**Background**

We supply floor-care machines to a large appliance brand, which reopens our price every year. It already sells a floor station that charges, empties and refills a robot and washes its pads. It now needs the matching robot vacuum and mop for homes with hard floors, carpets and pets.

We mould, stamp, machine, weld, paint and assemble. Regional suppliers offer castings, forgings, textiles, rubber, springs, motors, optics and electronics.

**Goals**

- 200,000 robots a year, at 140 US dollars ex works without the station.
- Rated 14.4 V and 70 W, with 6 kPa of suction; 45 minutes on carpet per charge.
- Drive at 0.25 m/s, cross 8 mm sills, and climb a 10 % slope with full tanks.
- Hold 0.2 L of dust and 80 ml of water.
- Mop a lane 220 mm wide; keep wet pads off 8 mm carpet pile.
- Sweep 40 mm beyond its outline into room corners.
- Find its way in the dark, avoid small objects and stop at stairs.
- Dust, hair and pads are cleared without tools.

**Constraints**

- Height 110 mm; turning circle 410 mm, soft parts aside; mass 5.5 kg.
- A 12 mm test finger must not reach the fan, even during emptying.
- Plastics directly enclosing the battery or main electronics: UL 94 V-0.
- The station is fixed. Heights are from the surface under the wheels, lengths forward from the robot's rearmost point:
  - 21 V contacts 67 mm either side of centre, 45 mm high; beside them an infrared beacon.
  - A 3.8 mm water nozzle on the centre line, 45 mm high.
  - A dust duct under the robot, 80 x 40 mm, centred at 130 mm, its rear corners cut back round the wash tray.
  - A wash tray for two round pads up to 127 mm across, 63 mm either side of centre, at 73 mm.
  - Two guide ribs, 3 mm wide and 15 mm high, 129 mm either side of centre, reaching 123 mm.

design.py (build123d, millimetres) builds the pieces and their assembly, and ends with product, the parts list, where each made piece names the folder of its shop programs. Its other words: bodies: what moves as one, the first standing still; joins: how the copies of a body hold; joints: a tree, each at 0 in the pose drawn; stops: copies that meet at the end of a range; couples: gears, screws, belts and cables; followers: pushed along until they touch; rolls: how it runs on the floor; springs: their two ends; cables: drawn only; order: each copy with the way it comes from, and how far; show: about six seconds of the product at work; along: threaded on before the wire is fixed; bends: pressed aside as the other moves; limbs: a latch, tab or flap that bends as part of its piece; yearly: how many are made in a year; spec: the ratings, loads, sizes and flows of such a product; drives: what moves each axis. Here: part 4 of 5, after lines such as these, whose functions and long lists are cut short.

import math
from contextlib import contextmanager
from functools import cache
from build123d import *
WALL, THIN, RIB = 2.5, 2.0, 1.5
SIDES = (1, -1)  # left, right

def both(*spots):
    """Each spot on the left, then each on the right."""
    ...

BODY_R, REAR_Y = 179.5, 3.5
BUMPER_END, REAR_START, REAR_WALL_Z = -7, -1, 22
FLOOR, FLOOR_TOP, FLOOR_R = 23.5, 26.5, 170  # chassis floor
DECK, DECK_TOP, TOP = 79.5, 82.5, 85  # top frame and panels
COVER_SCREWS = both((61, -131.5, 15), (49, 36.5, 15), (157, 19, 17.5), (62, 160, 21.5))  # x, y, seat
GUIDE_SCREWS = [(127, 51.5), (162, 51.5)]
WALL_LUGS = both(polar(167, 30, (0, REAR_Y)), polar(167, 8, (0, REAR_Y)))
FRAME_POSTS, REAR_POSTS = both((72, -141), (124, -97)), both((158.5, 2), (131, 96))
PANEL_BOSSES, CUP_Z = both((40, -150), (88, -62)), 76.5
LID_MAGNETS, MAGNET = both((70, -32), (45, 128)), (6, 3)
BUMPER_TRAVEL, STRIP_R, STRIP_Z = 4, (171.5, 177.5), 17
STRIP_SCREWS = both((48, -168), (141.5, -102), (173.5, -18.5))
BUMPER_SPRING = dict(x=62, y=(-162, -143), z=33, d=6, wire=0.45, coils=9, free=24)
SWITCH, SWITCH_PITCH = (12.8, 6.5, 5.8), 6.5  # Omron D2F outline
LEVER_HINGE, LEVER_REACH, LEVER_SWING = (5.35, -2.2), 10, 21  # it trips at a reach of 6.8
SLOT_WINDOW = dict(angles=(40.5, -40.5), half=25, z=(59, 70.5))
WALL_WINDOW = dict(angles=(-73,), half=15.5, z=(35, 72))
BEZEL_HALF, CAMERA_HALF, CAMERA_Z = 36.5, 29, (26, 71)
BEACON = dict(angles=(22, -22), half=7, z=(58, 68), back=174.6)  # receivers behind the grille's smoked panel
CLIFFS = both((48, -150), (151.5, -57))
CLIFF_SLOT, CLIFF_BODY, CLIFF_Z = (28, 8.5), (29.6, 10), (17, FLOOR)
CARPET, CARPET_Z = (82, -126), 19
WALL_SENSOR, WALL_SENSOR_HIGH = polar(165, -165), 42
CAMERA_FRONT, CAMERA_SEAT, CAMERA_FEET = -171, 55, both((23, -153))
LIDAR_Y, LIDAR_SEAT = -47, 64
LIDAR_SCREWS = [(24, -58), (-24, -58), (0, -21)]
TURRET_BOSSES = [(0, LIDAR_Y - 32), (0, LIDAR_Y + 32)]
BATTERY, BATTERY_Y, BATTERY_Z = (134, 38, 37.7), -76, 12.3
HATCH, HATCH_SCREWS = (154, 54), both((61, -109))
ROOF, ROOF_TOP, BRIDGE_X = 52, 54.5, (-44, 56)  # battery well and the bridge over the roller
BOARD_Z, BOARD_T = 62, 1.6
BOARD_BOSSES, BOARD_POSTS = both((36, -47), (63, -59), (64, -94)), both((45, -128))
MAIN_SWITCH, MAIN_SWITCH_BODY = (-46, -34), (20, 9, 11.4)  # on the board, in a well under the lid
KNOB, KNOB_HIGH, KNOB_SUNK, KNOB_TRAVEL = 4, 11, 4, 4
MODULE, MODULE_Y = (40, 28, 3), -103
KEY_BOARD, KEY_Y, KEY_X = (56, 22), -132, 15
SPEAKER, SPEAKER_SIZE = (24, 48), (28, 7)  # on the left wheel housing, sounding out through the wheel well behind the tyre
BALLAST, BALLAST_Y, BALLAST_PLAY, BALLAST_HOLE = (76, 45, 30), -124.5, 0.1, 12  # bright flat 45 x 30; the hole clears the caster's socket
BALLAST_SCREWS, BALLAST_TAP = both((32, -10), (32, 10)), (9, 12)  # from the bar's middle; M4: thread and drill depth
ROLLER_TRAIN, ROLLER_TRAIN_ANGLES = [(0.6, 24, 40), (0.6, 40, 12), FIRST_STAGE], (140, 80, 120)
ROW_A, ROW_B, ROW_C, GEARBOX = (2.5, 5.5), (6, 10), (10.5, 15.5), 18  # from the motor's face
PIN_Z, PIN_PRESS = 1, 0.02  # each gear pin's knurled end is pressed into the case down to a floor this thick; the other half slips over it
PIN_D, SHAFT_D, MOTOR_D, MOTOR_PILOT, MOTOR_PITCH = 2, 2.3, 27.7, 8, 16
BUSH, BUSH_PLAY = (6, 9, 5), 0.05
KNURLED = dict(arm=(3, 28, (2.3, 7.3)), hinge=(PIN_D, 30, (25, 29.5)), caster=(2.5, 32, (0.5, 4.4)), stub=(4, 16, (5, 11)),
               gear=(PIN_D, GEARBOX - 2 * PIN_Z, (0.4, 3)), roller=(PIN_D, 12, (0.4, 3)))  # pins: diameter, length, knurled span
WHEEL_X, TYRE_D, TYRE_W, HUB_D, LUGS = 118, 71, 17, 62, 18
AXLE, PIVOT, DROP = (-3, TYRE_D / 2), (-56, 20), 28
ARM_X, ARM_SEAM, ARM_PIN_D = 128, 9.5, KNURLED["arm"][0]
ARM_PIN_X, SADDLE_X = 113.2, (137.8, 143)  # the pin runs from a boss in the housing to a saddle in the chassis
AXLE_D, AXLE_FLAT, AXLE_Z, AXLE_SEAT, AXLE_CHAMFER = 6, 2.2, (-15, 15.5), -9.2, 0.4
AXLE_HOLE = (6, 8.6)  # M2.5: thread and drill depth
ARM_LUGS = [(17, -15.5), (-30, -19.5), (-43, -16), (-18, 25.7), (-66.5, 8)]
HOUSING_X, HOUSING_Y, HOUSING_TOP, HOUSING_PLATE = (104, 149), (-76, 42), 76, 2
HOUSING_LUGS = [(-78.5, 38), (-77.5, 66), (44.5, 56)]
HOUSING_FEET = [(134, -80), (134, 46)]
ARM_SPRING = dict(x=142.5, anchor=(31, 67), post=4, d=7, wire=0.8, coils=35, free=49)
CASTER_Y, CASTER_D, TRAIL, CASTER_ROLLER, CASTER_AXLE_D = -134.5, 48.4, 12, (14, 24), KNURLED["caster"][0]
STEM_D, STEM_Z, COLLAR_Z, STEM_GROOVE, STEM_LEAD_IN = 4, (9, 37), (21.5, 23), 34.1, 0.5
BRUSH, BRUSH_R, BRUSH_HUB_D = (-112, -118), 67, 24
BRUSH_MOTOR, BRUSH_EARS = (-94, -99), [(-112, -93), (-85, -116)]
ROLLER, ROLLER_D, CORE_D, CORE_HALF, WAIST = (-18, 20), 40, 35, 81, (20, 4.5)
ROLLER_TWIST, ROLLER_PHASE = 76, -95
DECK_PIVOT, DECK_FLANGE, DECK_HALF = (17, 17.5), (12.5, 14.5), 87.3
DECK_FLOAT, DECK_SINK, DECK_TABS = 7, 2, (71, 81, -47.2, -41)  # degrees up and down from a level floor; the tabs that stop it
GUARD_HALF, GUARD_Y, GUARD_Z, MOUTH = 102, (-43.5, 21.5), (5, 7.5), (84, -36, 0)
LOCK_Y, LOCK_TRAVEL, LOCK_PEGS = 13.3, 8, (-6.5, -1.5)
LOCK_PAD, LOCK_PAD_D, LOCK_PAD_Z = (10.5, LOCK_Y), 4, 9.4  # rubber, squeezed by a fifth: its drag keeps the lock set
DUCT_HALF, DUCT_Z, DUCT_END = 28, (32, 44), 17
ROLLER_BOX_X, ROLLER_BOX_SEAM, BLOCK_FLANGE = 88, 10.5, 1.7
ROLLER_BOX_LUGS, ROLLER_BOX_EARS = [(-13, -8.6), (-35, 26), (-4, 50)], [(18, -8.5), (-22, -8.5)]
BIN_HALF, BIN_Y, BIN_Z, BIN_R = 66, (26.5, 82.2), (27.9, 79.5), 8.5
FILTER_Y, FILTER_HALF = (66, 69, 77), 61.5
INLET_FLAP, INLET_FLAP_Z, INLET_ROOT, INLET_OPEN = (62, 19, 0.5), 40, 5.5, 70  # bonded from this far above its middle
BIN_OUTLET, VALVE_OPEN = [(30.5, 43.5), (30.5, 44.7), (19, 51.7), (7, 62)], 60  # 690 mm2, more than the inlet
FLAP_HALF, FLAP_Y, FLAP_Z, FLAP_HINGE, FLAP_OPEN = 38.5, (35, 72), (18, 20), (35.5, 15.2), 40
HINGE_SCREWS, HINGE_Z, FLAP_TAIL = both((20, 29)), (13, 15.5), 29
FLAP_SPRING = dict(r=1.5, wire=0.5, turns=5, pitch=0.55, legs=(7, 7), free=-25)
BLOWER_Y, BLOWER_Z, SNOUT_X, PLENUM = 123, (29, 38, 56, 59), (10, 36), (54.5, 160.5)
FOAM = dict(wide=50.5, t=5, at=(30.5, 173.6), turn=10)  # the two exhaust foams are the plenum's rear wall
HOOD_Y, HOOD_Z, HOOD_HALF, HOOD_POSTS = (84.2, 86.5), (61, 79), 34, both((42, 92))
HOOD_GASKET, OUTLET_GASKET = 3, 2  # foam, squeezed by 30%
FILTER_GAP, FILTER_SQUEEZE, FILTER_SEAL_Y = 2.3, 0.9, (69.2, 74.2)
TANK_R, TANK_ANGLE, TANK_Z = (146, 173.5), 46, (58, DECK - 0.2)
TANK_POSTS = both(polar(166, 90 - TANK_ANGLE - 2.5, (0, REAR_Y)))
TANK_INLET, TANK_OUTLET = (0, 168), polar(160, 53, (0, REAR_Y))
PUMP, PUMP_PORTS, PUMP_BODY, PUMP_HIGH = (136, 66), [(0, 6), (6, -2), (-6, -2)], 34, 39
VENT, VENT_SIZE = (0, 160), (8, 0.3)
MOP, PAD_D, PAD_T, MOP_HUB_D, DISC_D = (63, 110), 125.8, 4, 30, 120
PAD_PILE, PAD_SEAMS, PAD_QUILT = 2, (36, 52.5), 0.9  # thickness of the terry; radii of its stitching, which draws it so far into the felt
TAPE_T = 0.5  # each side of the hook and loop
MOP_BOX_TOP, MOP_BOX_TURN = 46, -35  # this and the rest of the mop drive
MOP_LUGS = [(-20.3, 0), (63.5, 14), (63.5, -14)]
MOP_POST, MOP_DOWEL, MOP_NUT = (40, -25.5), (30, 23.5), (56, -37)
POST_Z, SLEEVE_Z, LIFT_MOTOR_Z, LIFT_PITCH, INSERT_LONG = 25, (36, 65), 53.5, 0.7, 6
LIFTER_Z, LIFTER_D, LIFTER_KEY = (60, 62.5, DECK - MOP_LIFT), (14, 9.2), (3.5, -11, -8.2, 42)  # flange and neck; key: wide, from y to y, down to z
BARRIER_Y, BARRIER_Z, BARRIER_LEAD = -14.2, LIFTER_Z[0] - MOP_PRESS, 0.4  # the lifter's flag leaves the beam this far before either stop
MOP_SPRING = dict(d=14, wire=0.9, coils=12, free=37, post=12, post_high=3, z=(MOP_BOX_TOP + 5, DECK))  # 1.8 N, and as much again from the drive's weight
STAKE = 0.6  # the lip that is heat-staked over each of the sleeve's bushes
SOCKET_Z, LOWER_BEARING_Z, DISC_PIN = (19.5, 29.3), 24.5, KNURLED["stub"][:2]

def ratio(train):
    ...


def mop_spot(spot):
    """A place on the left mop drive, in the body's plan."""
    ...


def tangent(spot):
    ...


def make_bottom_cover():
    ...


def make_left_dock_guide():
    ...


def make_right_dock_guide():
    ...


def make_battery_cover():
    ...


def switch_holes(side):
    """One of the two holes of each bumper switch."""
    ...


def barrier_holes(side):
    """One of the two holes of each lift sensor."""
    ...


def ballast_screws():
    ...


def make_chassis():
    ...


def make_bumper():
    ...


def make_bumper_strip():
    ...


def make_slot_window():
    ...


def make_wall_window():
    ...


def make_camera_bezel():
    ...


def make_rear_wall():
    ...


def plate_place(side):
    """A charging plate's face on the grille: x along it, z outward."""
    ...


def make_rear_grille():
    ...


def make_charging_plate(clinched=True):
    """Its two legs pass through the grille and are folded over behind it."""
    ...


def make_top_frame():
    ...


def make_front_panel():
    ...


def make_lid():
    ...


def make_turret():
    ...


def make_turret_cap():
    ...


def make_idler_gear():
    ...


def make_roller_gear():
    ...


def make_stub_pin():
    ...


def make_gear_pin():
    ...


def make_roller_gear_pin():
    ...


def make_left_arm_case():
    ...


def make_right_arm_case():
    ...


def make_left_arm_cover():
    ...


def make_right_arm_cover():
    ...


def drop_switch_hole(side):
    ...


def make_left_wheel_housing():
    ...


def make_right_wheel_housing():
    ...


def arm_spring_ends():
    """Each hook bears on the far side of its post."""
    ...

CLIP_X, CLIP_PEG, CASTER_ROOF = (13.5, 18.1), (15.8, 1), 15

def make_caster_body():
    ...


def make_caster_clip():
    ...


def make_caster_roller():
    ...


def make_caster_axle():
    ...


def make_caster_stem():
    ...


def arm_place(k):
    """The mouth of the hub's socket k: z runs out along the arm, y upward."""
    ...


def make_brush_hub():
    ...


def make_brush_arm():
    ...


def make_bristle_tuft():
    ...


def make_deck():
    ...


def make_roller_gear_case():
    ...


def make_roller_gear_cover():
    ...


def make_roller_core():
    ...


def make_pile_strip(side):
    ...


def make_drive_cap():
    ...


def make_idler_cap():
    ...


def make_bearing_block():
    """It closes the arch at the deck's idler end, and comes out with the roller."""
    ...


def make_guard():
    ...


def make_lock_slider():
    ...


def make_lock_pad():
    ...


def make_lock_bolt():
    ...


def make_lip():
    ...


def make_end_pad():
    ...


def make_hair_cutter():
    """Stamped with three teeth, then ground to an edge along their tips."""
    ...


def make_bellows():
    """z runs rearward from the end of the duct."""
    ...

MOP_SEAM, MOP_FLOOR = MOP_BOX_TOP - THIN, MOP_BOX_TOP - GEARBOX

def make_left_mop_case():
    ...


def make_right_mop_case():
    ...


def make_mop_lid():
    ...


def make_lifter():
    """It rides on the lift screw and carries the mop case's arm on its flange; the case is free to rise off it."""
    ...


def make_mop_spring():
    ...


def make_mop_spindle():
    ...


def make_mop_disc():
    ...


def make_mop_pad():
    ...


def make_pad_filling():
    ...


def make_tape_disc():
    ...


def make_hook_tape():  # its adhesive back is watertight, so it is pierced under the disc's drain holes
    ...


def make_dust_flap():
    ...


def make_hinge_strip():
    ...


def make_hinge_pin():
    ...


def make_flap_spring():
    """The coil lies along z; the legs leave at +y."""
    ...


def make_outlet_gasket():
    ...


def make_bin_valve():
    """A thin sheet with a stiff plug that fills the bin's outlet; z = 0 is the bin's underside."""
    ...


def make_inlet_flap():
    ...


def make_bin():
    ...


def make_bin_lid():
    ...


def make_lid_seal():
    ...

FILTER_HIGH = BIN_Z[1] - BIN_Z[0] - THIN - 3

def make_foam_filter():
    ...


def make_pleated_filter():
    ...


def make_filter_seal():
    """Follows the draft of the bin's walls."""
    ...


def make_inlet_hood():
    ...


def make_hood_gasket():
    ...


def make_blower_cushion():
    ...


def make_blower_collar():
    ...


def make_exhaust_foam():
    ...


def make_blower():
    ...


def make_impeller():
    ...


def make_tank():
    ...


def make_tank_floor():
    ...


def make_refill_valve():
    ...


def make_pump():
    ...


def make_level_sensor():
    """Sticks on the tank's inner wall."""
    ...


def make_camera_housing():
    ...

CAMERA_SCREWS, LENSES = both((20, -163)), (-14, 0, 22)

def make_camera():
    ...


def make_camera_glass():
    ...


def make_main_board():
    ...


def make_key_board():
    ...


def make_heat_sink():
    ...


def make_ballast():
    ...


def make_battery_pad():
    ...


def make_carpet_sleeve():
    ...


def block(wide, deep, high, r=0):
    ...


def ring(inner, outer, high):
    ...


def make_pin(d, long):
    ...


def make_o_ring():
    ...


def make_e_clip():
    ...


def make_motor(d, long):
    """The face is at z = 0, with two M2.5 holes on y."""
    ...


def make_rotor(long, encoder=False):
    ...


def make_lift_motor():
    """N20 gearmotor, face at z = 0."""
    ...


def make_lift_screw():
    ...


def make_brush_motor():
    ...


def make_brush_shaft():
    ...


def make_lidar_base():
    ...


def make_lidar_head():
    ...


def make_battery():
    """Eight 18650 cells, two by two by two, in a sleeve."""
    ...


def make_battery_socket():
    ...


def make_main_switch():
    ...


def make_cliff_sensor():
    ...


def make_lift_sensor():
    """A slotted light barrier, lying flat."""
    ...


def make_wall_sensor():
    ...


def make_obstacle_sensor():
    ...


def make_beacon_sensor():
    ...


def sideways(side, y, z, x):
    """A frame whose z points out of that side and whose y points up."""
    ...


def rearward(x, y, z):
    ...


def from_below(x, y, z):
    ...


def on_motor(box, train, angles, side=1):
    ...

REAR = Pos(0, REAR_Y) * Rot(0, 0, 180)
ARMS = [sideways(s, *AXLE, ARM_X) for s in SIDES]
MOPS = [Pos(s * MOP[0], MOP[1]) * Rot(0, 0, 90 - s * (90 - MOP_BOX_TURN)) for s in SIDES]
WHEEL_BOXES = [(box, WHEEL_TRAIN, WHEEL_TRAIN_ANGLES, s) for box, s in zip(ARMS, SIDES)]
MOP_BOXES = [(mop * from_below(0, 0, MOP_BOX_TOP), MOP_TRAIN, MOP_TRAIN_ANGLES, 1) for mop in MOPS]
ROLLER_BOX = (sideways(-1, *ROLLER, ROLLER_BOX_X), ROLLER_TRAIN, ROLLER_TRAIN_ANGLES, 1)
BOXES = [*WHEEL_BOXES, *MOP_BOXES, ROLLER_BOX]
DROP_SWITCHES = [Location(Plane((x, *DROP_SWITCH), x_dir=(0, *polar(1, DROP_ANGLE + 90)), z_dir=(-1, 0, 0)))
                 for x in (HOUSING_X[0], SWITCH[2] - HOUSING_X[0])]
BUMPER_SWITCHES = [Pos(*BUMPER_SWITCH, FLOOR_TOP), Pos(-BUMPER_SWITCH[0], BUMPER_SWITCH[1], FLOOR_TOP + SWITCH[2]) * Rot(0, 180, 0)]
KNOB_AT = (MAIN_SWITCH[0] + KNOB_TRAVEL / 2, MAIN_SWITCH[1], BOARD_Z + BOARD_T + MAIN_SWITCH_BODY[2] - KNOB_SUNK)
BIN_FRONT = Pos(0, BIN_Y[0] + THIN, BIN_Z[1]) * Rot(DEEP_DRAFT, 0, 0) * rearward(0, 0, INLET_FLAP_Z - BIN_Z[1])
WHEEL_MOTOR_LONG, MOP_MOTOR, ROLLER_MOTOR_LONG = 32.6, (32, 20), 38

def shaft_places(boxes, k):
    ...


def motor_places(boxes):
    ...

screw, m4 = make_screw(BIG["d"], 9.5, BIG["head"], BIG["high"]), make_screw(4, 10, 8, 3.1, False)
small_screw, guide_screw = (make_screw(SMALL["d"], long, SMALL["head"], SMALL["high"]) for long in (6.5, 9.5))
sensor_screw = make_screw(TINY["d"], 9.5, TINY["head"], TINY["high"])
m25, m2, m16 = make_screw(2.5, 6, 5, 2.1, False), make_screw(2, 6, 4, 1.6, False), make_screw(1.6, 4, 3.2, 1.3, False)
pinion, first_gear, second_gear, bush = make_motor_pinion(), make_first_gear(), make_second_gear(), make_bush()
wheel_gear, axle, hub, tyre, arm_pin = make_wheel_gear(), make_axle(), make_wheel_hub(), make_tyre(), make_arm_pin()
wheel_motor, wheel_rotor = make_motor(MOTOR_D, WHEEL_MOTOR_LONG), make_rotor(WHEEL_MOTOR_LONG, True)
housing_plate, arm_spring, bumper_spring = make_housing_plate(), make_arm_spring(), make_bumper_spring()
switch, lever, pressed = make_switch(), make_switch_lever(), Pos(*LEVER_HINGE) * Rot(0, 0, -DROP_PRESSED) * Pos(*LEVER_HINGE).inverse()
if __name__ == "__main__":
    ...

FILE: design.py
    magnet, gear_pin, short_pin = ring(0, *MAGNET), make_gear_pin(), make_roller_gear_pin()
    mop_lid, spindle, mop_disc, mop_pad = make_mop_lid(), make_mop_spindle(), make_mop_disc(), make_mop_pad()
    filling, hook_tape, tape, lifter, mop_spring = make_pad_filling(), make_hook_tape(), make_tape_disc(), make_lifter(), make_mop_spring()
    mop_motor, mop_rotor = make_motor(*MOP_MOTOR), make_rotor(MOP_MOTOR[1])
    lift_motor, lift_screw, lift_sensor = make_lift_motor(), make_lift_screw(), make_lift_sensor()
    inner_688, outer_688, inner_6801, outer_6801 = ring(8, 10.6, 5), ring(10.7, 16, 5), ring(12, 14.9, 5), ring(15, 21, 5)
    seal, nut, guide_post, guide_dowel, stub_pin = ring(12, 18, 3), ring(4, 5, -INSERT_LONG), make_pin(BUSH[0], 55), make_pin(4, 32), make_stub_pin()
    slot_window, obstacle_sensor, plate = make_slot_window(), make_obstacle_sensor(), make_charging_plate()
    cliff_sensor, beacon_sensor = make_cliff_sensor(), make_beacon_sensor()
    brush_arm, tuft, end_pad, exhaust_foam = make_brush_arm(), make_bristle_tuft(), make_end_pad(), make_exhaust_foam()
    left_strip, right_strip = make_pile_strip(1), make_pile_strip(-1)

    roller, idler_end, drive_end = sideways(1, *ROLLER, 0) * Rot(0, 0, ROLLER_PHASE), sideways(1, *ROLLER, 0), sideways(-1, *ROLLER, 0)
    caster, brush, roller_box = Pos(0, CASTER_Y), Pos(*BRUSH), ROLLER_BOX[0]
    wheels = [sideways(s, *AXLE, WHEEL_X) for s in SIDES]
    plates = [sideways(1, 0, 0, x) for x in (HOUSING_X[1], -HOUSING_X[1] - HOUSING_PLATE)]
    pin_floors = [Pos(0, 0, PIN_Z)] * 2 + [from_below(0, 0, GEARBOX - PIN_Z)] * 2  # in the wheel arms, in the mop cases
    nuts = both(mop_spot(MOP_NUT))
    lifts = [Pos(x, y, LIFT_MOTOR_Z) for x, y in nuts]
    foams = [Pos(s * FOAM["at"][0], FOAM["at"][1], (FLOOR_TOP + TANK_Z[0]) / 2) * Rot(0, 0, -s * FOAM["turn"]) for s in SIDES]
    filter_z, board_top = BIN_Z[0] + THIN + FILTER_HIGH / 2, BOARD_Z + BOARD_T

    assembly = Compound(children=[
        Pos() * make_chassis(),  # Chassis-1
        Pos() * make_bottom_cover(),  # Bottom cover-1
        *[from_below(*s) * screw for s in COVER_SCREWS],  # Cover screw
        Pos() * make_left_dock_guide(),  # Left dock guide-1
        Pos() * make_right_dock_guide(),  # Right dock guide-1
        *[Pos(*s, FLOOR_TOP) * guide_screw for s in both(*GUIDE_SCREWS)],  # Guide screw
        Pos(0, BATTERY_Y, BATTERY_Z) * make_battery(),  # Battery-1
        Pos(-10, BATTERY_Y, ROOF - 3) * make_battery_pad(),  # Battery pad-1
        Pos() * make_battery_socket(),  # Battery socket-1
        Pos() * make_battery_cover(),  # Battery cover-1
        *[from_below(*s, 13) * screw for s in HATCH_SCREWS],  # Battery screw
        Pos(0, BALLAST_Y, FLOOR_TOP) * make_ballast(),  # Ballast-1
        *[from_below(*s, FLOOR) * m4 for s in ballast_screws()],  # Ballast screw
        REAR * make_rear_wall(),  # Rear wall-1
        REAR * make_rear_grille(),  # Rear grille-1
        *[REAR * plate_place(s) * plate for s in SIDES],  # Charging plate
        *[REAR * Rot(0, 0, a) * beacon_sensor for a in BEACON["angles"]],  # Beacon sensor
        Pos() * make_top_frame(),  # Top frame-1
        *[from_below(*s, FLOOR) * screw for s in FRAME_POSTS],  # Frame screw
        *[from_below(*s, REAR_WALL_Z) * screw for s in WALL_LUGS],  # Wall screw
        *[Pos(*s, CUP_Z) * screw for s in REAR_POSTS],  # Top screw
        Pos() * make_front_panel(),  # Front panel-1
        Pos() * make_turret(),  # Turret-1
        Pos() * make_turret_cap(),  # Turret cap-1
        *[from_below(*s, CUP_Z - THIN) * small_screw for s in PANEL_BOSSES + TURRET_BOSSES],  # Panel screw
        Pos() * make_lid(),  # Lid-1
        *[Pos(*s, DECK_TOP - MAGNET[1]) * magnet for s in LID_MAGNETS],  # Lid magnet
        *[Pos(*s, DECK_TOP - 2 * MAGNET[1]) * magnet for s in LID_MAGNETS],  # Frame magnet

        Pos() * make_bumper(),  # Bumper-1
        Pos() * make_bumper_strip(),  # Bumper strip-1
        *[from_below(*s, STRIP_Z + THIN) * small_screw for s in STRIP_SCREWS],  # Strip screw
        Pos() * make_camera_bezel(),  # Camera bezel-1
        *[Rot(0, 0, a) * slot_window for a in SLOT_WINDOW["angles"]],  # Slot window
        *[Rot(0, 0, a) * obstacle_sensor for a in SLOT_WINDOW["angles"]],  # Obstacle sensor
        Rot(0, 0, WALL_WINDOW["angles"][0]) * make_wall_window(),  # Wall window-1
        *[rearward(s * BUMPER_SPRING["x"], BUMPER_SPRING["y"][0], BUMPER_SPRING["z"]) * bumper_spring for s in SIDES],  # Bumper spring
        *[place * switch for place in BUMPER_SWITCHES],  # Bumper switch
        *[place * lever for place in BUMPER_SWITCHES],  # Bumper switch lever
        *[Pos(*s, FLOOR_TOP + SWITCH[2]) * sensor_screw for s in switch_holes(1)],  # Sensor screw

        *[Pos(*c, CLIFF_Z[0]) * Rot(0, 0, tangent(c)) * cliff_sensor for c in CLIFFS],  # Cliff sensor
        Pos(*CARPET) * make_carpet_sleeve(),  # Carpet sleeve-1
        Pos(*CARPET, CARPET_Z) * ring(0, 10, 10),  # Carpet sensor-1
        Pos(*WALL_SENSOR, FLOOR_TOP) * Rot(0, 0, tangent(WALL_SENSOR)) * make_wall_sensor(),  # Wall sensor-1
        Pos() * make_camera_housing(),  # Camera housing-1
        *[Pos(*s, FLOOR_TOP + WALL) * screw for s in CAMERA_FEET],  # Camera housing screw
        Pos() * make_camera(),  # Camera-1
        *[from_below(*s, CAMERA_SEAT - THIN) * m2 for s in CAMERA_SCREWS],  # Camera screw
        rearward(0, CAMERA_FRONT, (CAMERA_SEAT + CAMERA_Z[1]) / 2 - 0.3) * make_camera_glass(),  # Camera glass-1
        Pos() * make_lidar_base(),  # Lidar base-1
        Pos(0, LIDAR_Y) * make_lidar_head(),  # Lidar head-1
        *[Pos(*s, LIDAR_SEAT + THIN) * screw for s in LIDAR_SCREWS],  # Lidar screw
        Pos(0, 0, BOARD_Z) * make_main_board(),  # Main board-1
        *[Pos(*s, board_top) * screw for s in BOARD_BOSSES + BOARD_POSTS],  # Board screw
        Pos(*MAIN_SWITCH, board_top) * make_main_switch(),  # Main switch-1
        Pos(*KNOB_AT) * block(KNOB, KNOB, KNOB_HIGH),  # Main switch knob-1
        Pos(0, MODULE_Y, board_top) * block(*MODULE),  # Vision module-1
        Pos(0, MODULE_Y, board_top + MODULE[2]) * make_heat_sink(),  # Heat sink-1
        Pos(0, KEY_Y, DECK_TOP) * Rot(0, 180, 0) * make_key_board(),  # Key board-1
        sideways(1, *SPEAKER, HOUSING_X[0] - SPEAKER_SIZE[1]) * ring(0, *SPEAKER_SIZE),  # Speaker-1

        sideways(1, 0, 0, 0) * make_left_wheel_housing(),  # Left wheel housing-1
        sideways(-1, 0, 0, 0) * make_right_wheel_housing(),  # Right wheel housing-1
        *[Pos(*s, FLOOR_TOP + WALL + 0.05) * screw for s in both(*HOUSING_FEET)],  # Housing screw
        *[place * housing_plate for place in plates],  # Housing plate
        *[sideways(s, *lug, HOUSING_X[1] + HOUSING_PLATE) * small_screw for s in SIDES for lug in HOUSING_LUGS],  # Plate screw
        *[place * switch for place in DROP_SWITCHES],  # Drop switch
        *[place * pressed * lever for place in DROP_SWITCHES],  # Drop switch lever
        *[sideways(-s, *drop_switch_hole(1), SWITCH[2] - HOUSING_X[0]) * sensor_screw for s in SIDES],  # Switch screw
        *[sideways(s, *PIVOT, ARM_PIN_X) * arm_pin for s in SIDES],  # Arm pin
        *[rearward(s * ARM_SPRING["x"], arm_spring_ends()[0], ARM_SPRING["anchor"][1]) * Rot(0, 0, 90) * arm_spring for s in SIDES],  # Arm spring
        ARMS[0] * make_left_arm_case(),  # Left arm case-1
        ARMS[1] * make_right_arm_case(),  # Right arm case-1
        ARMS[0] * make_left_arm_cover(),  # Left arm cover-1
        ARMS[1] * make_right_arm_cover(),  # Right arm cover-1
        *[arm * Pos(s * x, y, ARM_SEAM + THIN) * small_screw for arm, s in zip(ARMS, SIDES) for x, y in ARM_LUGS],  # Arm screw
        *[arm * Pos(0, 0, z) * bush for arm in ARMS for z in (-9, ROW_B[1] - BUSH[2])],  # Bush
        *[place * wheel_motor for place in motor_places(WHEEL_BOXES)],  # Wheel motor
        *[place * wheel_rotor for place in shaft_places(WHEEL_BOXES, 3)],  # Wheel rotor
        *[arm * wheel_gear for arm in ARMS],  # Wheel gear
        *[arm * axle for arm in ARMS],  # Axle
        *[place * hub for place in wheels],  # Wheel hub
        *[place * tyre for place in wheels],  # Tyre
        *[arm * from_below(0, 0, AXLE_Z[0] - THIN) * m25 for arm in ARMS],  # Wheel screw
        *[place * pinion for place in shaft_places(BOXES, 3)],  # Motor pinion
        *[place * first_gear for place in shaft_places(BOXES, 2)],  # First gear
        *[place * second_gear for place in shaft_places(BOXES[:4], 1)],  # Second gear
        *[shaft_places([box], k)[0] * floor * gear_pin for box, floor in zip(BOXES, pin_floors) for k in (1, 2)],  # Gear pin
        *[place * Pos(0, s * MOTOR_PITCH / 2, THIN) * m25 for place in motor_places(BOXES) for s in SIDES],  # Motor screw

        caster * make_caster_body(),  # Caster body-1
        caster * make_caster_clip(),  # Caster clip-1
        caster * make_caster_stem(),  # Caster stem-1
        caster * Pos(0, 0, STEM_GROOVE) * make_e_clip(),  # Stem clip-1
        caster * sideways(1, TRAIL, CASTER_ROLLER[0] / 2, 0.3) * make_caster_roller(),  # Caster roller-1
        caster * sideways(1, TRAIL, CASTER_ROLLER[0] / 2, CLIP_X[0] + 1.5 - KNURLED["caster"][1]) * make_caster_axle(),  # Caster axle-1

        Pos() * make_brush_motor(),  # Brush motor-1
        *[Pos(*s, FLOOR_TOP + WALL) * screw for s in BRUSH_EARS],  # Brush motor screw
        brush * make_brush_shaft(),  # Brush shaft-1
        brush * make_brush_hub(),  # Brush hub-1
        *[brush * arm_place(k) * brush_arm for k in range(3)],  # Brush arm
        *[brush * arm_place(k) * tuft for k in range(3)],  # Bristle tuft
        brush * Pos(0, 0, 8.5 - MAGNET[1]) * magnet,  # Brush magnet-1

        Pos() * make_deck(),  # Deck-1
        roller * make_roller_core(),  # Roller core-1
        *[roller * Rot(0, 0, turn) * left_strip for turn in (0, 180)],  # Left pile strip
        *[roller * Rot(0, 0, turn) * right_strip for turn in (0, 180)],  # Right pile strip
        drive_end * make_drive_cap(),  # Drive cap-1
        idler_end * make_idler_cap(),  # Idler cap-1
        idler_end * Pos(0, 0, CORE_HALF - 8.5) * stub_pin,  # Stub pin-1
        idler_end * Pos(0, 0, CORE_HALF + 3.5) * ring(4, 5.6, 4),  # Idler bearing inner-1
        idler_end * Pos(0, 0, CORE_HALF + 3.5) * ring(5.7, 9, 4),  # Idler bearing outer-1
        Pos() * make_bearing_block(),  # Bearing block-1
        roller_box * make_roller_gear_case(),  # Roller gear case-1
        roller_box * make_roller_gear_cover(),  # Roller gear cover-1
        *[roller_box * Pos(*s, ROLLER_BOX_SEAM + THIN) * small_screw for s in ROLLER_BOX_LUGS],  # Gear cover screw
        *[roller_box * Pos(*s, ROLLER_BOX_SEAM) * screw for s in ROLLER_BOX_EARS],  # Gear case screw
        *[shaft_places([ROLLER_BOX], k)[0] * Pos(0, 0, PIN_Z) * short_pin for k in (1, 2)],  # Roller gear pin
        roller_box * make_roller_gear(),  # Roller gear-1
        shaft_places([ROLLER_BOX], 1)[0] * make_idler_gear(),  # Idler gear-1
        roller_box * Pos(0, 0, -3) * inner_688,  # Drive bearing inner-1
        roller_box * Pos(0, 0, -3) * outer_688,  # Drive bearing outer-1
        on_motor(*ROLLER_BOX) * make_motor(MOTOR_D, ROLLER_MOTOR_LONG),  # Roller motor-1
        shaft_places([ROLLER_BOX], 3)[0] * make_rotor(ROLLER_MOTOR_LONG),  # Roller rotor-1
        Pos() * make_guard(),  # Guard-1
        Pos() * make_lock_slider(),  # Lock slider-1
        Pos(*LOCK_PAD, LOCK_PAD_Z) * make_lock_pad(),  # Lock pad-1
        Pos() * make_lock_bolt(),  # Lock bolt-1
        Pos() * make_lip(),  # Lip-1
        *[Pos(s * 97.5, -8, GUARD_Z[0] - 3) * end_pad for s in SIDES],  # End pad
        sideways(1, ROLLER[0], GUARD_Z[0] + 0.9, -0.5) * make_hair_cutter(),  # Hair cutter-1
        rearward(0, DUCT_END, sum(DUCT_Z) / 2) * make_bellows(),  # Bellows-1

        Pos() * make_dust_flap(),  # Dust flap-1
        Pos() * make_hinge_strip(),  # Hinge strip-1
        *[from_below(*s, HINGE_Z[0] + 0.5) * small_screw for s in HINGE_SCREWS],  # Hinge screw
        sideways(1, *FLAP_HINGE, -KNURLED["hinge"][1] / 2) * make_hinge_pin(),  # Hinge pin-1
        sideways(1, *FLAP_HINGE, -FLAP_SPRING["turns"] * FLAP_SPRING["pitch"] / 2) * make_flap_spring(),  # Flap spring-1
        Pos(0, 0, FLOOR_TOP) * make_outlet_gasket(),  # Outlet gasket-1
        Pos() * make_bin(),  # Bin-1
        Pos() * make_bin_lid(),  # Bin lid-1
        Pos(0, 0, BIN_Z[1] - 3) * make_lid_seal(),  # Lid seal-1
        Pos(0, 0, BIN_Z[0]) * make_bin_valve(),  # Bin valve-1
        BIN_FRONT * make_inlet_flap(),  # Inlet flap-1
        rearward(0, FILTER_Y[0], filter_z) * make_foam_filter(),  # Foam filter-1
        rearward(0, FILTER_Y[1], filter_z) * make_pleated_filter(),  # Pleated filter-1
        rearward(0, FILTER_SEAL_Y[0], filter_z) * make_filter_seal(),  # Filter seal-1
        Pos() * make_inlet_hood(),  # Inlet hood-1
        *[Pos(*s, HOOD_Z[0] + WALL - 0.03) * screw for s in HOOD_POSTS],  # Hood screw
        rearward(0, HOOD_Y[0] - HOOD_GASKET, sum(HOOD_Z) / 2) * make_hood_gasket(),  # Hood gasket-1
        Pos(0, BLOWER_Y) * make_blower(),  # Blower-1
        Pos(0, BLOWER_Y) * make_impeller(),  # Impeller-1
        Pos(0, BLOWER_Y) * make_blower_cushion(),  # Blower cushion-1
        Pos(0, BLOWER_Y) * make_blower_collar(),  # Blower collar-1
        *[place * rearward(0, -FOAM["t"], 0) * exhaust_foam for place in foams],  # Exhaust foam
        Pos() * make_tank(),  # Tank-1
        Pos() * make_tank_floor(),  # Tank floor-1
        *[Pos(*s, TANK_Z[0] + THIN) * screw for s in TANK_POSTS],  # Tank screw
        Pos() * make_level_sensor(),  # Level sensor-1
        Pos(*VENT, TANK_Z[1] - VENT_SIZE[1]) * ring(0, *VENT_SIZE),  # Tank vent-1

        Pos() * make_refill_valve(),  # Refill valve-1
        Pos(*TANK_INLET, TANK_Z[0] + 1.25) * make_o_ring(),  # Valve seal-1
        Pos(*PUMP, FLOOR_TOP) * make_pump(),  # Pump-1

        MOPS[0] * make_left_mop_case(),  # Left mop case-1
        MOPS[1] * make_right_mop_case(),  # Right mop case-1
        *[box * mop_lid for box, *_ in MOP_BOXES],  # Mop lid
        *[mop * Pos(*s, MOP_BOX_TOP) * small_screw for mop in MOPS for s in MOP_LUGS],  # Mop screw
        *[place * mop_motor for place in motor_places(MOP_BOXES)],  # Mop motor
        *[place * mop_rotor for place in shaft_places(MOP_BOXES, 3)],  # Mop rotor
        *[box * spindle for box, *_ in MOP_BOXES],  # Mop spindle
        *[mop * Pos(0, 0, LOWER_BEARING_Z) * inner_6801 for mop in MOPS],  # Lower bearing inner
        *[mop * Pos(0, 0, LOWER_BEARING_Z) * outer_6801 for mop in MOPS],  # Lower bearing outer
        *[mop * Pos(0, 0, MOP_SEAM) * inner_688 for mop in MOPS],  # Upper bearing inner
        *[mop * Pos(0, 0, MOP_SEAM) * outer_688 for mop in MOPS],  # Upper bearing outer
        *[mop * Pos(0, 0, LOWER_BEARING_Z - 4) * seal for mop in MOPS],  # Spindle seal
        *[mop * Pos(0, 0, SOCKET_Z[1]) * magnet for mop in MOPS],  # Spindle magnet
        MOPS[0] * Pos(0, 0, SOCKET_Z[1] - DISC_PIN[1]) * stub_pin,  # Stub pin-2
        MOPS[1] * Pos(0, 0, SOCKET_Z[1] - DISC_PIN[1]) * stub_pin,  # Stub pin-3
        *[mop * mop_disc for mop in MOPS],  # Mop disc
        *[mop * Pos(0, 0, PAD_T + TAPE_T) * hook_tape for mop in MOPS],  # Hook tape
        *[mop * Pos(0, 0, PAD_T) * tape for mop in MOPS],  # Loop tape
        *[mop * Pos(0, 0, PAD_PILE) * filling for mop in MOPS],  # Pad filling
        *[mop * mop_pad for mop in MOPS],  # Mop pad
        *[Pos(*s, z) * bush for s in both(mop_spot(MOP_POST)) for z in (SLEEVE_Z[0] + STAKE, SLEEVE_Z[1] - BUSH[2] - STAKE)],  # Bush
        *[Pos(*s, POST_Z) * guide_post for s in both(mop_spot(MOP_POST))],  # Guide post
        *[Pos(*s, POST_Z) * guide_dowel for s in both(mop_spot(MOP_DOWEL))],  # Guide dowel
        *[place * lift_motor for place in lifts],  # Lift motor
        *[place * lift_screw for place in lifts],  # Lift screw
        *[place * Pos(s * 4.5, 0, THIN) * m16 for place in lifts for s in SIDES],  # Lift motor screw
        *[Pos(*s) * lifter for s in nuts],  # Lifter
        *[Pos(*s, LIFTER_Z[0] + INSERT_LONG) * nut for s in nuts],  # Lift nut
        *[Pos(*s, MOP_SPRING["z"][0]) * mop_spring for s in both(MOP)],  # Mop spring
        *[Pos(x, y + BARRIER_Y, BARRIER_Z) * Rot(0, 0, 180) * lift_sensor for x, y in nuts],  # Lift sensor
        *[Pos(*s, BARRIER_Z + SWITCH[2]) * sensor_screw for s in barrier_holes(1)],  # Sensor screw
    ])


# ---- The product
BLACK, GREY, WHITE, SMOKE = "#1c1c1d plastic", "#3a3a3c plastic", "#e6e6e4 plastic", "#0b0b0d plastic"
RED, SILICONE = "#b3261e plastic", "#dfe3e0 rubber"
NATURAL, RUBBER, ACETAL = "#efece0 plastic", "black rubber", "acetal (POM)"
UP, DOWN, LEFT, RIGHT, FRONT, BACK = [0, 0, 1], [0, 0, -1], [1, 0, 0], [-1, 0, 0], [0, -1, 0], [0, 1, 0]
HANDS = [(1, 1, "left", "Left"), (2, -1, "right", "Right")]


def made(material, finish, *names, **more):
    return {name: {"folder": name.lower().replace(" ", "_"), "material": material, "finish": finish, **more} for name in names}


def standard(size, *names, **more):
    return {name: {"bought": size, **more} for name in names}


def unit(what, grams, finish, material="ABS", **more):
    return {"bought": what, "grams": grams, "finish": finish, "material": material, **more}


def thread(d, pitch, start, end, male=False):
    return {"male": male, "d": d, "pitch": pitch, "from": list(start), "to": list(end)}


def copies(name, first, last=None):
    """Copies first to last; with one number, that many."""
    return [f"{name}-{k}" for k in (range(first, last + 1) if last else range(1, first + 1))]


def share(name, k, each):
    """The copies that belong to module k."""
    return copies(name, each * (k - 1) + 1, each * k)


def put(names, way=None, travel=None, **more):
    return {"put": [names] if isinstance(names, str) else names, **({"from": way, "travel": travel} if way else {}), **more}


def group(name, *steps):
    return {"group": name, "steps": list(steps)}


def hinge(name, on, at, axis, **more):
    return {"name": name, "type": "hinge", "on": on, "moves": name, "at": list(at), "axis": list(axis), **more}


def slide(name, on, at, axis, travel, start=0, **more):
    return {**hinge(name, on, at, axis, **more), "type": "slide", "range": [start, travel]}


MOTOR_THREADS = [thread(2.5, 0.45, (0, s * MOTOR_PITCH / 2, 0), (0, s * MOTOR_PITCH / 2, -4.5)) for s in SIDES]
WHEEL_RPM, ROLLER_RPM, MOP_RPM = 4200, 9600, 7650
WHEEL_MOTOR = f"RS-365 brushed DC motor 14.4 V 4 W, {WHEEL_RPM} rpm, 9 mN m, with magnetic encoder"
ROLLER_MOTOR = f"RS-385 brushed DC motor 14.4 V 11 W, {ROLLER_RPM} rpm, 11 mN m"
MOP_DRIVE = f"flat brushless motor 32 x 20 with built-in reversing driver, 14.4 V 6 W, {MOP_RPM} rpm, 7.5 mN m"
LIFT_MOTOR = "N20 geared motor 12 V 0.8 W, 30:1, 500 rpm, with M4 lead screw"
BRUSH_DRIVE = "side brush geared motor 14.4 V 1.5 W, 45:1, 180 rpm"
BLOWER = "brushless suction motor with impeller and inverter, 14.4 V 40 W, 6000 Pa"
LIDAR = "time-of-flight lidar 360 degrees, 8 m, 5 V 1 W, with its motor"
MICROSWITCH = "lever microswitch D2F 30 V 0.1 A"
SLIDE_SWITCH = "slide switch 30 V 3 A with detent, for a circuit board"
HOOK_AND_LOOP = "low-profile hook and loop fastener, die-cut rings: self-adhesive hooks with drain holes, sew-on loops"

pieces = {
    **made("PC-ABS", BLACK, "Bottom cover", "Left dock guide", "Right dock guide", "Deck", "Guard", "Mop disc"),
    **made("ABS", BLACK, "Dust flap", "Hinge strip", "Inlet hood", "Drive cap", "Idler cap", "Brush hub"),
    **made("PC", "clear", "Bin", "Tank", "Tank floor"),
    **made("ABS", GREY, "Bin lid"),
    **made("PC-ABS", WHITE, "Rear wall", "Front panel", "Lid"),
    **made("PC-ABS", "#626264 plastic", "Roller core"),
    **made("PC-ABS V0", BLACK, "Chassis", "Top frame", "Battery cover", "Bumper strip", "Camera housing"),
    **made("PC-ABS V0", WHITE, "Bumper"),
    **made("PC", WHITE, "Turret cap"),
    **made("PC", SMOKE, "Turret", "Rear grille"),
    **made("PC V0", SMOKE, "Slot window", "Wall window", "Camera bezel"),
    **made("PC", "#15151a plastic", "Camera glass"),
    **made("PA6-GF30", BLACK, "Left arm case", "Right arm case", "Left arm cover", "Right arm cover", "Roller gear case", "Roller gear cover"),
    **made("PA6-GF30 V0", BLACK, "Left wheel housing", "Right wheel housing"),
    **made("PA6-GF30", BLACK, "Wheel hub"),
    **made("PA6-GF30", GREY, "Left mop case", "Right mop case", set=True),
    **made("PA6-GF30", GREY, "Mop lid"),
    **made("PA6", NATURAL, "First gear", "Wheel gear", "Mop spindle", "Roller gear"),
    **made("PA6", GREY, "Caster roller"),
    **made(ACETAL, NATURAL, "Motor pinion", "Second gear", "Idler gear", "Lifter"),
    **made(ACETAL, BLACK, "Caster body", "Bearing block", "Lock slider", "Lock bolt"),
    **made(ACETAL, "#77777a plastic", "Caster clip"),
    **made("TPU", "#333335 rubber", "Tyre"),
    **made("TPU", RUBBER, "Brush arm"),
    **made("rubber EPDM", RUBBER, "Bellows", "Blower cushion", "Blower collar", "Carpet sleeve"),
    **made("rubber NBR", "#4a4a4c rubber", "Lip"),
    **made("rubber EPDM", RUBBER, "Bin valve", "Inlet flap", "Lock pad"),
    **made("foam", "#2b2b2b foam", "Battery pad", "Hood gasket", "Outlet gasket", "Lid seal", "Filter seal", "Exhaust foam", "Foam filter"),
    **made("fabric", "#c4c4c4 fabric", "Mop pad"),
    **made("felt", "#e0e0e0 fabric", "Pad filling"),
    **made("fabric", "#707070 fabric", "End pad"),
    **made("sintered bronze", "bronze", "Bush"),
    **made("free-cutting steel 11SMnPb30", "blackened steel", "Axle",
           threads=[thread(2.5, 0.45, (0, 0, AXLE_Z[0]), (0, 0, AXLE_Z[0] + AXLE_HOLE[0]))]),
    **made("cold-heading steel C10C", "nickel", "Arm pin", "Caster stem", "Caster axle", "Hinge pin", "Stub pin", "Gear pin", "Roller gear pin"),
    **made("steel DC01", "black paint", "Housing plate"),
    **made("mild steel S235", "zinc steel", "Ballast",
           threads=[thread(4, 0.7, (*s, 0), (*s, BALLAST_TAP[0])) for s in BALLAST_SCREWS]),
    **made("stainless steel 420", "stainless steel", "Hair cutter"),
    **made("spring steel", "blackened steel", "Arm spring"),
    **made("stainless steel 304", "stainless steel", "Bumper spring", "Mop spring"),
    **made("stainless spring steel 301", "stainless steel", "Flap spring", flexible=True),
    **made("brass C260", "nickel", "Charging plate", set=True),
    **made("aluminium 6063-T6", "aluminium", "Heat sink"),
    **made("FR4", "green", "Main board", "Key board"),
    **standard("TAPPING 2.9x9.5", "Cover screw", "Battery screw", "Frame screw", "Camera housing screw", "Lidar screw", "Board screw"),
    **standard("TAPPING 2.9x9.5", "Housing screw", "Brush motor screw", "Gear case screw", "Hood screw", "Tank screw", "Wall screw", "Top screw"),
    **standard("TAPPING 2.2x6.5", "Panel screw", "Strip screw", "Plate screw", "Arm screw", "Gear cover screw", "Hinge screw", "Mop screw"),
    **standard("TAPPING 2.2x9.5", "Guide screw"),
    **standard("TAPPING 1.9x9.5", "Sensor screw", "Switch screw"),
    **standard("ISO7045 M4x10", "Ballast screw"),  # with a locking patch
    **standard("ISO7045 M2.5x6", "Motor screw", "Wheel screw"),  # with a locking patch; flats carry the torque
    **standard("ISO7045 M2x6", "Camera screw"),
    **standard("ISO7045 M1.6x4", "Lift motor screw"),  # with a locking patch
    **standard("ISO2338 4x32", "Guide dowel"),
    **standard("ISO2338 6x55", "Guide post"),
    **standard("DIN6799 3.2", "Stem clip"),
    **standard("ORING 5x1.5", "Valve seal", material="rubber EPDM"),
    **standard("INSERT M4x6", "Lift nut"),
    **standard("MAGNET 6x3", "Lid magnet", "Frame magnet", "Spindle magnet", "Brush magnet"),
    **standard("BEARING 684", "Idler bearing inner", "Idler bearing outer"),
    **standard("BEARING 688", "Drive bearing inner", "Drive bearing outer", "Upper bearing inner", "Upper bearing outer"),
    **standard("BEARING 6801", "Lower bearing inner", "Lower bearing outer"),
    "Spindle seal": unit("radial shaft seal 12 x 18 x 3 NBR", 1, RUBBER, "rubber NBR"),
    "Wheel motor": unit(WHEEL_MOTOR, 68, "black paint", "steel", threads=MOTOR_THREADS),
    "Wheel rotor": unit(WHEEL_MOTOR, 4, "blackened steel", "steel"),
    "Roller motor": unit(ROLLER_MOTOR, 80, "zinc steel", "steel", threads=MOTOR_THREADS),
    "Roller rotor": unit(ROLLER_MOTOR, 2, "steel", "steel"),
    "Mop motor": unit(MOP_DRIVE, 62, "zinc steel", "steel", threads=MOTOR_THREADS),
    "Mop rotor": unit(MOP_DRIVE, 1, "steel", "steel"),
    "Lift motor": unit(LIFT_MOTOR, 9, "brass", "steel", threads=[thread(1.6, 0.35, (s * 4.5, 0, 0), (s * 4.5, 0, -3)) for s in SIDES]),
    "Lift screw": unit(LIFT_MOTOR, 3, "steel", "steel", threads=[thread(4, LIFT_PITCH, (0, 0, 2), (0, 0, 22), True)]),
    "Brush motor": unit(BRUSH_DRIVE, 72, GREY),
    "Brush shaft": unit(BRUSH_DRIVE, 6, "blackened steel", "steel"),
    "Blower": unit(BLOWER, 165, GREY, "PBT-GF30"),
    "Impeller": unit(BLOWER, 35, NATURAL, "PBT-GF30"),
    "Lidar base": unit(LIDAR, 45, BLACK),
    "Lidar head": unit(LIDAR, 20, SMOKE),
    "Camera": unit("active stereo depth and colour camera module 5 V 1.5 W", 45, SMOKE,
                   threads=[thread(2, 0.4, (*s, CAMERA_SEAT), (*s, CAMERA_SEAT + 5)) for s in CAMERA_SCREWS]),
    "Vision module": unit("vision processor and Wi-Fi module 5 V 3 W", 12, "nickel", "FR4"),
    "Battery": unit("lithium-ion battery 14.4 V 4.4 Ah, 4S2P 18650, with protection board and thermistor", 420, "#2f62b5 plastic"),
    "Battery socket": unit("3-pole blade terminal socket for the battery 14.4 V 20 A, for a circuit board", 3, BLACK, "PA6"),
    "Main switch": unit(SLIDE_SWITCH, 3, "zinc steel", "steel"),
    "Main switch knob": unit(SLIDE_SWITCH, 0.3, BLACK, "PA6"),
    "Pump": unit("twin-outlet peristaltic water pump 14.4 V 1 W", 38, NATURAL),
    "Refill valve": unit("elbow check valve for water, 3 mm bore, polycarbonate body", 2, BLACK, "PC"),
    "Tank vent": unit("waterproof vent membrane 8 mm on a self-adhesive PET ring", 0.02, WHITE, "PET"),
    "Level sensor": unit("capacitive water level sensor 3.3 V", 2, GREY),
    "Speaker": unit("splash-proof loudspeaker 28 mm 8 ohm 1 W", 9, BLACK),
    "Cliff sensor": unit("infrared cliff sensor 3.3 V with a 3-pole socket", 4, SMOKE, "PC"),
    "Carpet sensor": unit("ultrasonic carpet sensor 300 kHz 3.3 V", 3, "aluminium", "aluminium"),
    "Wall sensor": unit("infrared wall distance sensor 3.3 V", 6, SMOKE),
    "Obstacle sensor": unit("infrared obstacle and beacon sensor 3.3 V", 3, SMOKE),
    "Beacon sensor": unit("infrared beacon receiver 3.3 V", 1, SMOKE, "PC"),
    "Lift sensor": unit("slotted photo-interrupter 3.3 V", 1, BLACK),
    **{name: unit(MICROSWITCH, 0.6, BLACK) for name in ("Bumper switch", "Drop switch")},
    **{name: unit(MICROSWITCH, 0.1, "stainless steel", "stainless steel 304") for name in ("Bumper switch lever", "Drop switch lever")},
    "Hook tape": unit(HOOK_AND_LOOP, 3, BLACK, "fabric"),
    "Loop tape": unit(HOOK_AND_LOOP, 2, "#c4c4c4 fabric", "fabric"),
    "Pleated filter": unit("pleated fine dust filter in an ABS frame", 14, WHITE),
    "Bristle tuft": unit("nylon bristle tuft, 0.2 mm filaments", 0.4, "#808082 plastic", "PA6", flexible=True),
    "Left pile strip": unit("woven nylon pile strip 5 x 2.5", 0.8, "#111111 fabric", "fabric"),
    "Right pile strip": unit("woven nylon pile strip 5 x 2.5", 0.8, "#111111 fabric", "fabric"),
}

bodies = {
    "frame": ["Chassis-1"],
    "bumper": ["Bumper-1", "Bumper strip-1", *copies("Strip screw", 6), "Camera bezel-1", *copies("Slot window", 2), *copies("Obstacle sensor", 2),
               "Wall window-1"],
    "lid": ["Lid-1", *copies("Lid magnet", 4)],
    "bin": ["Bin-1", "Bin lid-1", "Lid seal-1", "Bin valve-1", "Inlet flap-1", "Foam filter-1", "Pleated filter-1", "Filter seal-1"],
    "dust flap": ["Dust flap-1"],
    "main switch": ["Main switch knob-1"],
    "lidar": ["Lidar head-1"],
    "blower": ["Impeller-1"],
    "caster": ["Caster body-1", "Caster clip-1", "Caster stem-1", "Stem clip-1", "Caster axle-1"],
    "caster roller": ["Caster roller-1"],
    "side brush": ["Brush shaft-1", "Brush hub-1", "Brush magnet-1", *copies("Brush arm", 3), *copies("Bristle tuft", 3)],
    "deck": ["Deck-1", "Guard-1", "Lip-1", *copies("End pad", 2), "Hair cutter-1", "Bellows-1", "Bearing block-1", "Idler bearing outer-1",
             "Drive bearing outer-1", "Roller motor-1",
             "Roller gear case-1", "Roller gear cover-1", *copies("Gear cover screw", 3), *copies("Gear case screw", 2),
             *copies("Roller gear pin", 2), *share("Motor screw", 5, 2)],
    "guard lock": ["Lock slider-1", "Lock pad-1", "Lock bolt-1"],
    "roller": ["Roller core-1", *copies("Left pile strip", 2), *copies("Right pile strip", 2), "Drive cap-1", "Idler cap-1", "Stub pin-1",
               "Idler bearing inner-1", "Roller gear-1", "Drive bearing inner-1"],
}
joints = [
    slide("bumper", "frame", (0, -BODY_R, BUMPER_SPRING["z"]), BACK, BUMPER_TRAVEL),  # a knock off centre also swivels it, to press one switch alone
    slide("lid", "frame", (0, 60, TOP), UP, 70, loose=True),  # four pairs of magnets hold it down
    slide("bin", "frame", (0, sum(BIN_Y) / 2, sum(BIN_Z) / 2), UP, 60, comes_out=True, after={"lid": 70}, holds_by="hand"),
    hinge("dust flap", "frame", (0, *FLAP_HINGE), RIGHT, range=[0, FLAP_OPEN], lifted=True),  # on the station's ramp, into whose duct it opens
    slide("main switch", "frame", KNOB_AT, RIGHT, KNOB_TRAVEL, after={"lid": 70}, holds_by=["Main switch knob-1", "Main switch-1"]),
    hinge("lidar", "frame", (0, LIDAR_Y, DECK), UP),
    hinge("blower", "frame", (0, BLOWER_Y, BLOWER_Z[1]), UP),
    hinge("caster", "frame", (0, CASTER_Y, COLLAR_Z[1]), UP),
    hinge("caster roller", "caster", (0, CASTER_Y + TRAIL, CASTER_ROLLER[0] / 2), LEFT),
    hinge("side brush", "frame", (*BRUSH, FLOOR_TOP), UP),
    hinge("deck", "frame", (0, *DECK_PIVOT), RIGHT, range=[-DECK_SINK, DECK_FLOAT], holds_by="load", lifted=True),
    slide("guard lock", "deck", (-4, LOCK_Y, DECK_FLANGE[0]), RIGHT, LOCK_TRAVEL, holds_by=["Lock pad-1", "Guard-1"]),
    hinge("roller", "deck", (0, *ROLLER), LEFT),
]
stops = [
    {"joint": "bumper", "at": 0, "between": ["Bumper strip-1", "Chassis-1"]},
    {"joint": "bumper", "at": BUMPER_TRAVEL, "between": ["Bumper-1", "Chassis-1"]},
    *[{"joint": "dust flap", "at": at, "between": ["Dust flap-1", "Chassis-1"]} for at in (0, FLAP_OPEN)],
    *[{"joint": "main switch", "at": at, "between": ["Main switch knob-1", "Main switch-1"]} for at in (0, KNOB_TRAVEL)],
    {"joint": "bin", "at": 0, "between": ["Bin-1", "Chassis-1"]},
    {"joint": "deck", "at": -DECK_SINK, "between": ["Deck-1", "Bottom cover-1"]},
    {"joint": "deck", "at": DECK_FLOAT, "between": ["Deck-1", "Chassis-1"]},
    {"joint": "guard lock", "at": 0, "between": ["Lock slider-1", "Guard-1"]},
    {"joint": "guard lock", "at": LOCK_TRAVEL, "between": ["Lock slider-1", "Guard-1"]},
]
drives = [
    {"joint": "roller", "by": ["Roller motor-1", "Roller rotor-1"], "rated": 0.07, "peak": 0.25,
     "speed": round(6 * ROLLER_RPM / ratio(ROLLER_TRAIN))},
    {"joint": "side brush", "by": ["Brush motor-1", "Brush shaft-1"], "rated": 0.04, "peak": 0.12, "speed": 1080},
    {"joint": "lidar", "by": ["Lidar base-1", "Lidar head-1"], "rated": 0.002, "peak": 0.005, "speed": 3600},
    {"joint": "blower", "by": ["Blower-1", "Impeller-1"], "rated": 0.01, "peak": 0.02, "speed": 180000},
]
limbs = [  # rubber flaps that the air opens
    {"name": "inlet flap", "of": "Inlet flap-1", "box": [[-INLET_FLAP[0], -INLET_FLAP[1], -1], [INLET_FLAP[0], INLET_ROOT, 2]],
     "at": list((BIN_FRONT * Pos(0, INLET_ROOT, INLET_FLAP[2] / 2)).position), "axis": LEFT, "range": [0, INLET_OPEN]},
    {"name": "bin valve", "of": "Bin valve-1", "box": [[-BIN_HALF, BIN_OUTLET[0][1], -2], [BIN_HALF, BIN_Y[1], 3]],
     "at": [0, BIN_OUTLET[0][1], BIN_Z[0] - 0.5], "axis": RIGHT, "range": [0, VALVE_OPEN], "after": {"dust flap": FLAP_OPEN}},
]
couples, springs, followers = [], [], []
joins = [
    ["Rear grille-1", "Rear wall-1", "weld"], *[[c, "Rear grille-1", "stake"] for c in copies("Charging plate", 2)],
    *[[c, "Rear grille-1", "glue"] for c in copies("Beacon sensor", 2)], ["Refill valve-1", "Chassis-1", "glue"],
    ["Turret cap-1", "Turret-1", "weld"], *[[c, "Lid-1", "glue"] for c in copies("Lid magnet", 4)],
    *[[c, "Top frame-1", "glue"] for c in copies("Frame magnet", 4)],
    *[[c, "Bumper-1", "weld"] for c in ("Camera bezel-1", "Wall window-1", *copies("Slot window", 2))],
    *[[f"Obstacle sensor-{k}", f"Slot window-{k}", "glue"] for k in (1, 2)],
    *[[c, "Chassis-1", "press"] for c in (*copies("Guide post", 2), *copies("Guide dowel", 2), "Pump-1", "Carpet sleeve-1")],
    ["Carpet sensor-1", "Carpet sleeve-1", "press"],
    *[[c, "Chassis-1", "glue"] for c in ("Battery pad-1", "Outlet gasket-1", *copies("Exhaust foam", 2))],
    *[[c, "Chassis-1", "press"] for c in copies("Cliff sensor", 4)],
    ["Speaker-1", "Left wheel housing-1", "glue"], ["Camera glass-1", "Camera-1", "glue"], ["Heat sink-1", "Vision module-1", "glue"],
    *[[c, "Main board-1", "solder"] for c in ("Vision module-1", "Battery socket-1", "Main switch-1")],
    ["Caster stem-1", "Caster body-1", "press"], ["Caster axle-1", "Caster body-1", "press"], ["Caster clip-1", "Caster body-1", "weld"],
    ["Stem clip-1", "Caster stem-1", "snap"],
    *[[f"Brush arm-{k}", "Brush hub-1", "glue"] for k in (1, 2, 3)],
    ["Brush magnet-1", "Brush hub-1", "glue"], ["Brush shaft-1", "Brush magnet-1", "magnet"],  # the square carries the torque
    *[[f"Bristle tuft-{k}", f"Brush arm-{k}", "press"] for k in (1, 2, 3)],
    *[[c, "Roller core-1", "glue"] for c in (*copies("Left pile strip", 2), *copies("Right pile strip", 2))],
    ["Drive cap-1", "Roller core-1", "weld"], ["Idler cap-1", "Roller core-1", "weld"], ["Stub pin-1", "Idler cap-1", "press"],
    ["Idler bearing inner-1", "Stub pin-1", "press"], ["Idler bearing outer-1", "Bearing block-1", "press"],
    ["Drive bearing inner-1", "Roller gear-1", "press"], ["Drive bearing outer-1", "Roller gear case-1", "glue"],
    *[[c, "Roller gear case-1", "press"] for c in copies("Roller gear pin", 2)],
    ["Guard-1", "Deck-1", "snap"],  # its front hooks go in at a tilt, and the slide lock holds its rear edge
    ["Lock bolt-1", "Lock slider-1", "weld"], ["Lock pad-1", "Lock slider-1", "press"], ["Hair cutter-1", "Guard-1", "glue"],
    ["Bellows-1", "Deck-1", "glue"],
    *[[c, "Guard-1", "glue"] for c in ("Lip-1", *copies("End pad", 2))],
    ["Hinge pin-1", "Hinge strip-1", "press"], ["Hood gasket-1", "Inlet hood-1", "glue"],
    ["Lid seal-1", "Bin lid-1", "glue"], ["Bin lid-1", "Bin-1", "snap"], ["Filter seal-1", "Pleated filter-1", "glue"],
    ["Bin valve-1", "Bin-1", "glue"], ["Inlet flap-1", "Bin-1", "glue"],  # each along one edge
    ["Tank-1", "Tank floor-1", "weld"], ["Level sensor-1", "Tank-1", "glue"], ["Tank vent-1", "Tank-1", "glue"],
]


def gear_train(name, carrier, k, gears, rotor):
    """Bodies, hinges and meshes of gearbox k, from the joint that it drives back to the motor."""
    train, drive = BOXES[k - 1][1], name
    driven = next(j for j in joints if j["name"] == name)["axis"]
    for stage, (label, gear, mate) in enumerate(zip(("second gear", "first gear", "rotor"), gears[1:], gears), 1):
        follower = f"{name} {label}"
        bodies[follower] = [gear] + [rotor] * (label == "rotor")
        joints.append(hinge(follower, carrier, shaft_places([BOXES[k - 1]], stage)[0].position, driven))
        couples.append({"follows": follower, "drive": drive, "ratio": -train[stage - 1][1] / train[stage - 1][2], "between": [gear, mate]})
        drive = follower
    joins.append([gears[-1], rotor, "press"])


def switch_lever(name, lever, place, presser, pressed=0):
    """A microswitch's lever, which the switch's own spring keeps against what presses it."""
    pivot = Plane(place * Pos(*LEVER_HINGE, SWITCH[2] / 2))
    bodies[name] = [lever]
    joints.append(hinge(name, "frame", pivot.origin, -pivot.z_dir, range=[-pressed, LEVER_SWING - pressed]))
    followers.append({"joint": name, "between": [lever, presser], "toward": -1})


gear_train("roller", "deck", 5, ["Roller gear-1", "Idler gear-1", "First gear-5", "Motor pinion-5"], "Roller rotor-1")
modules = []
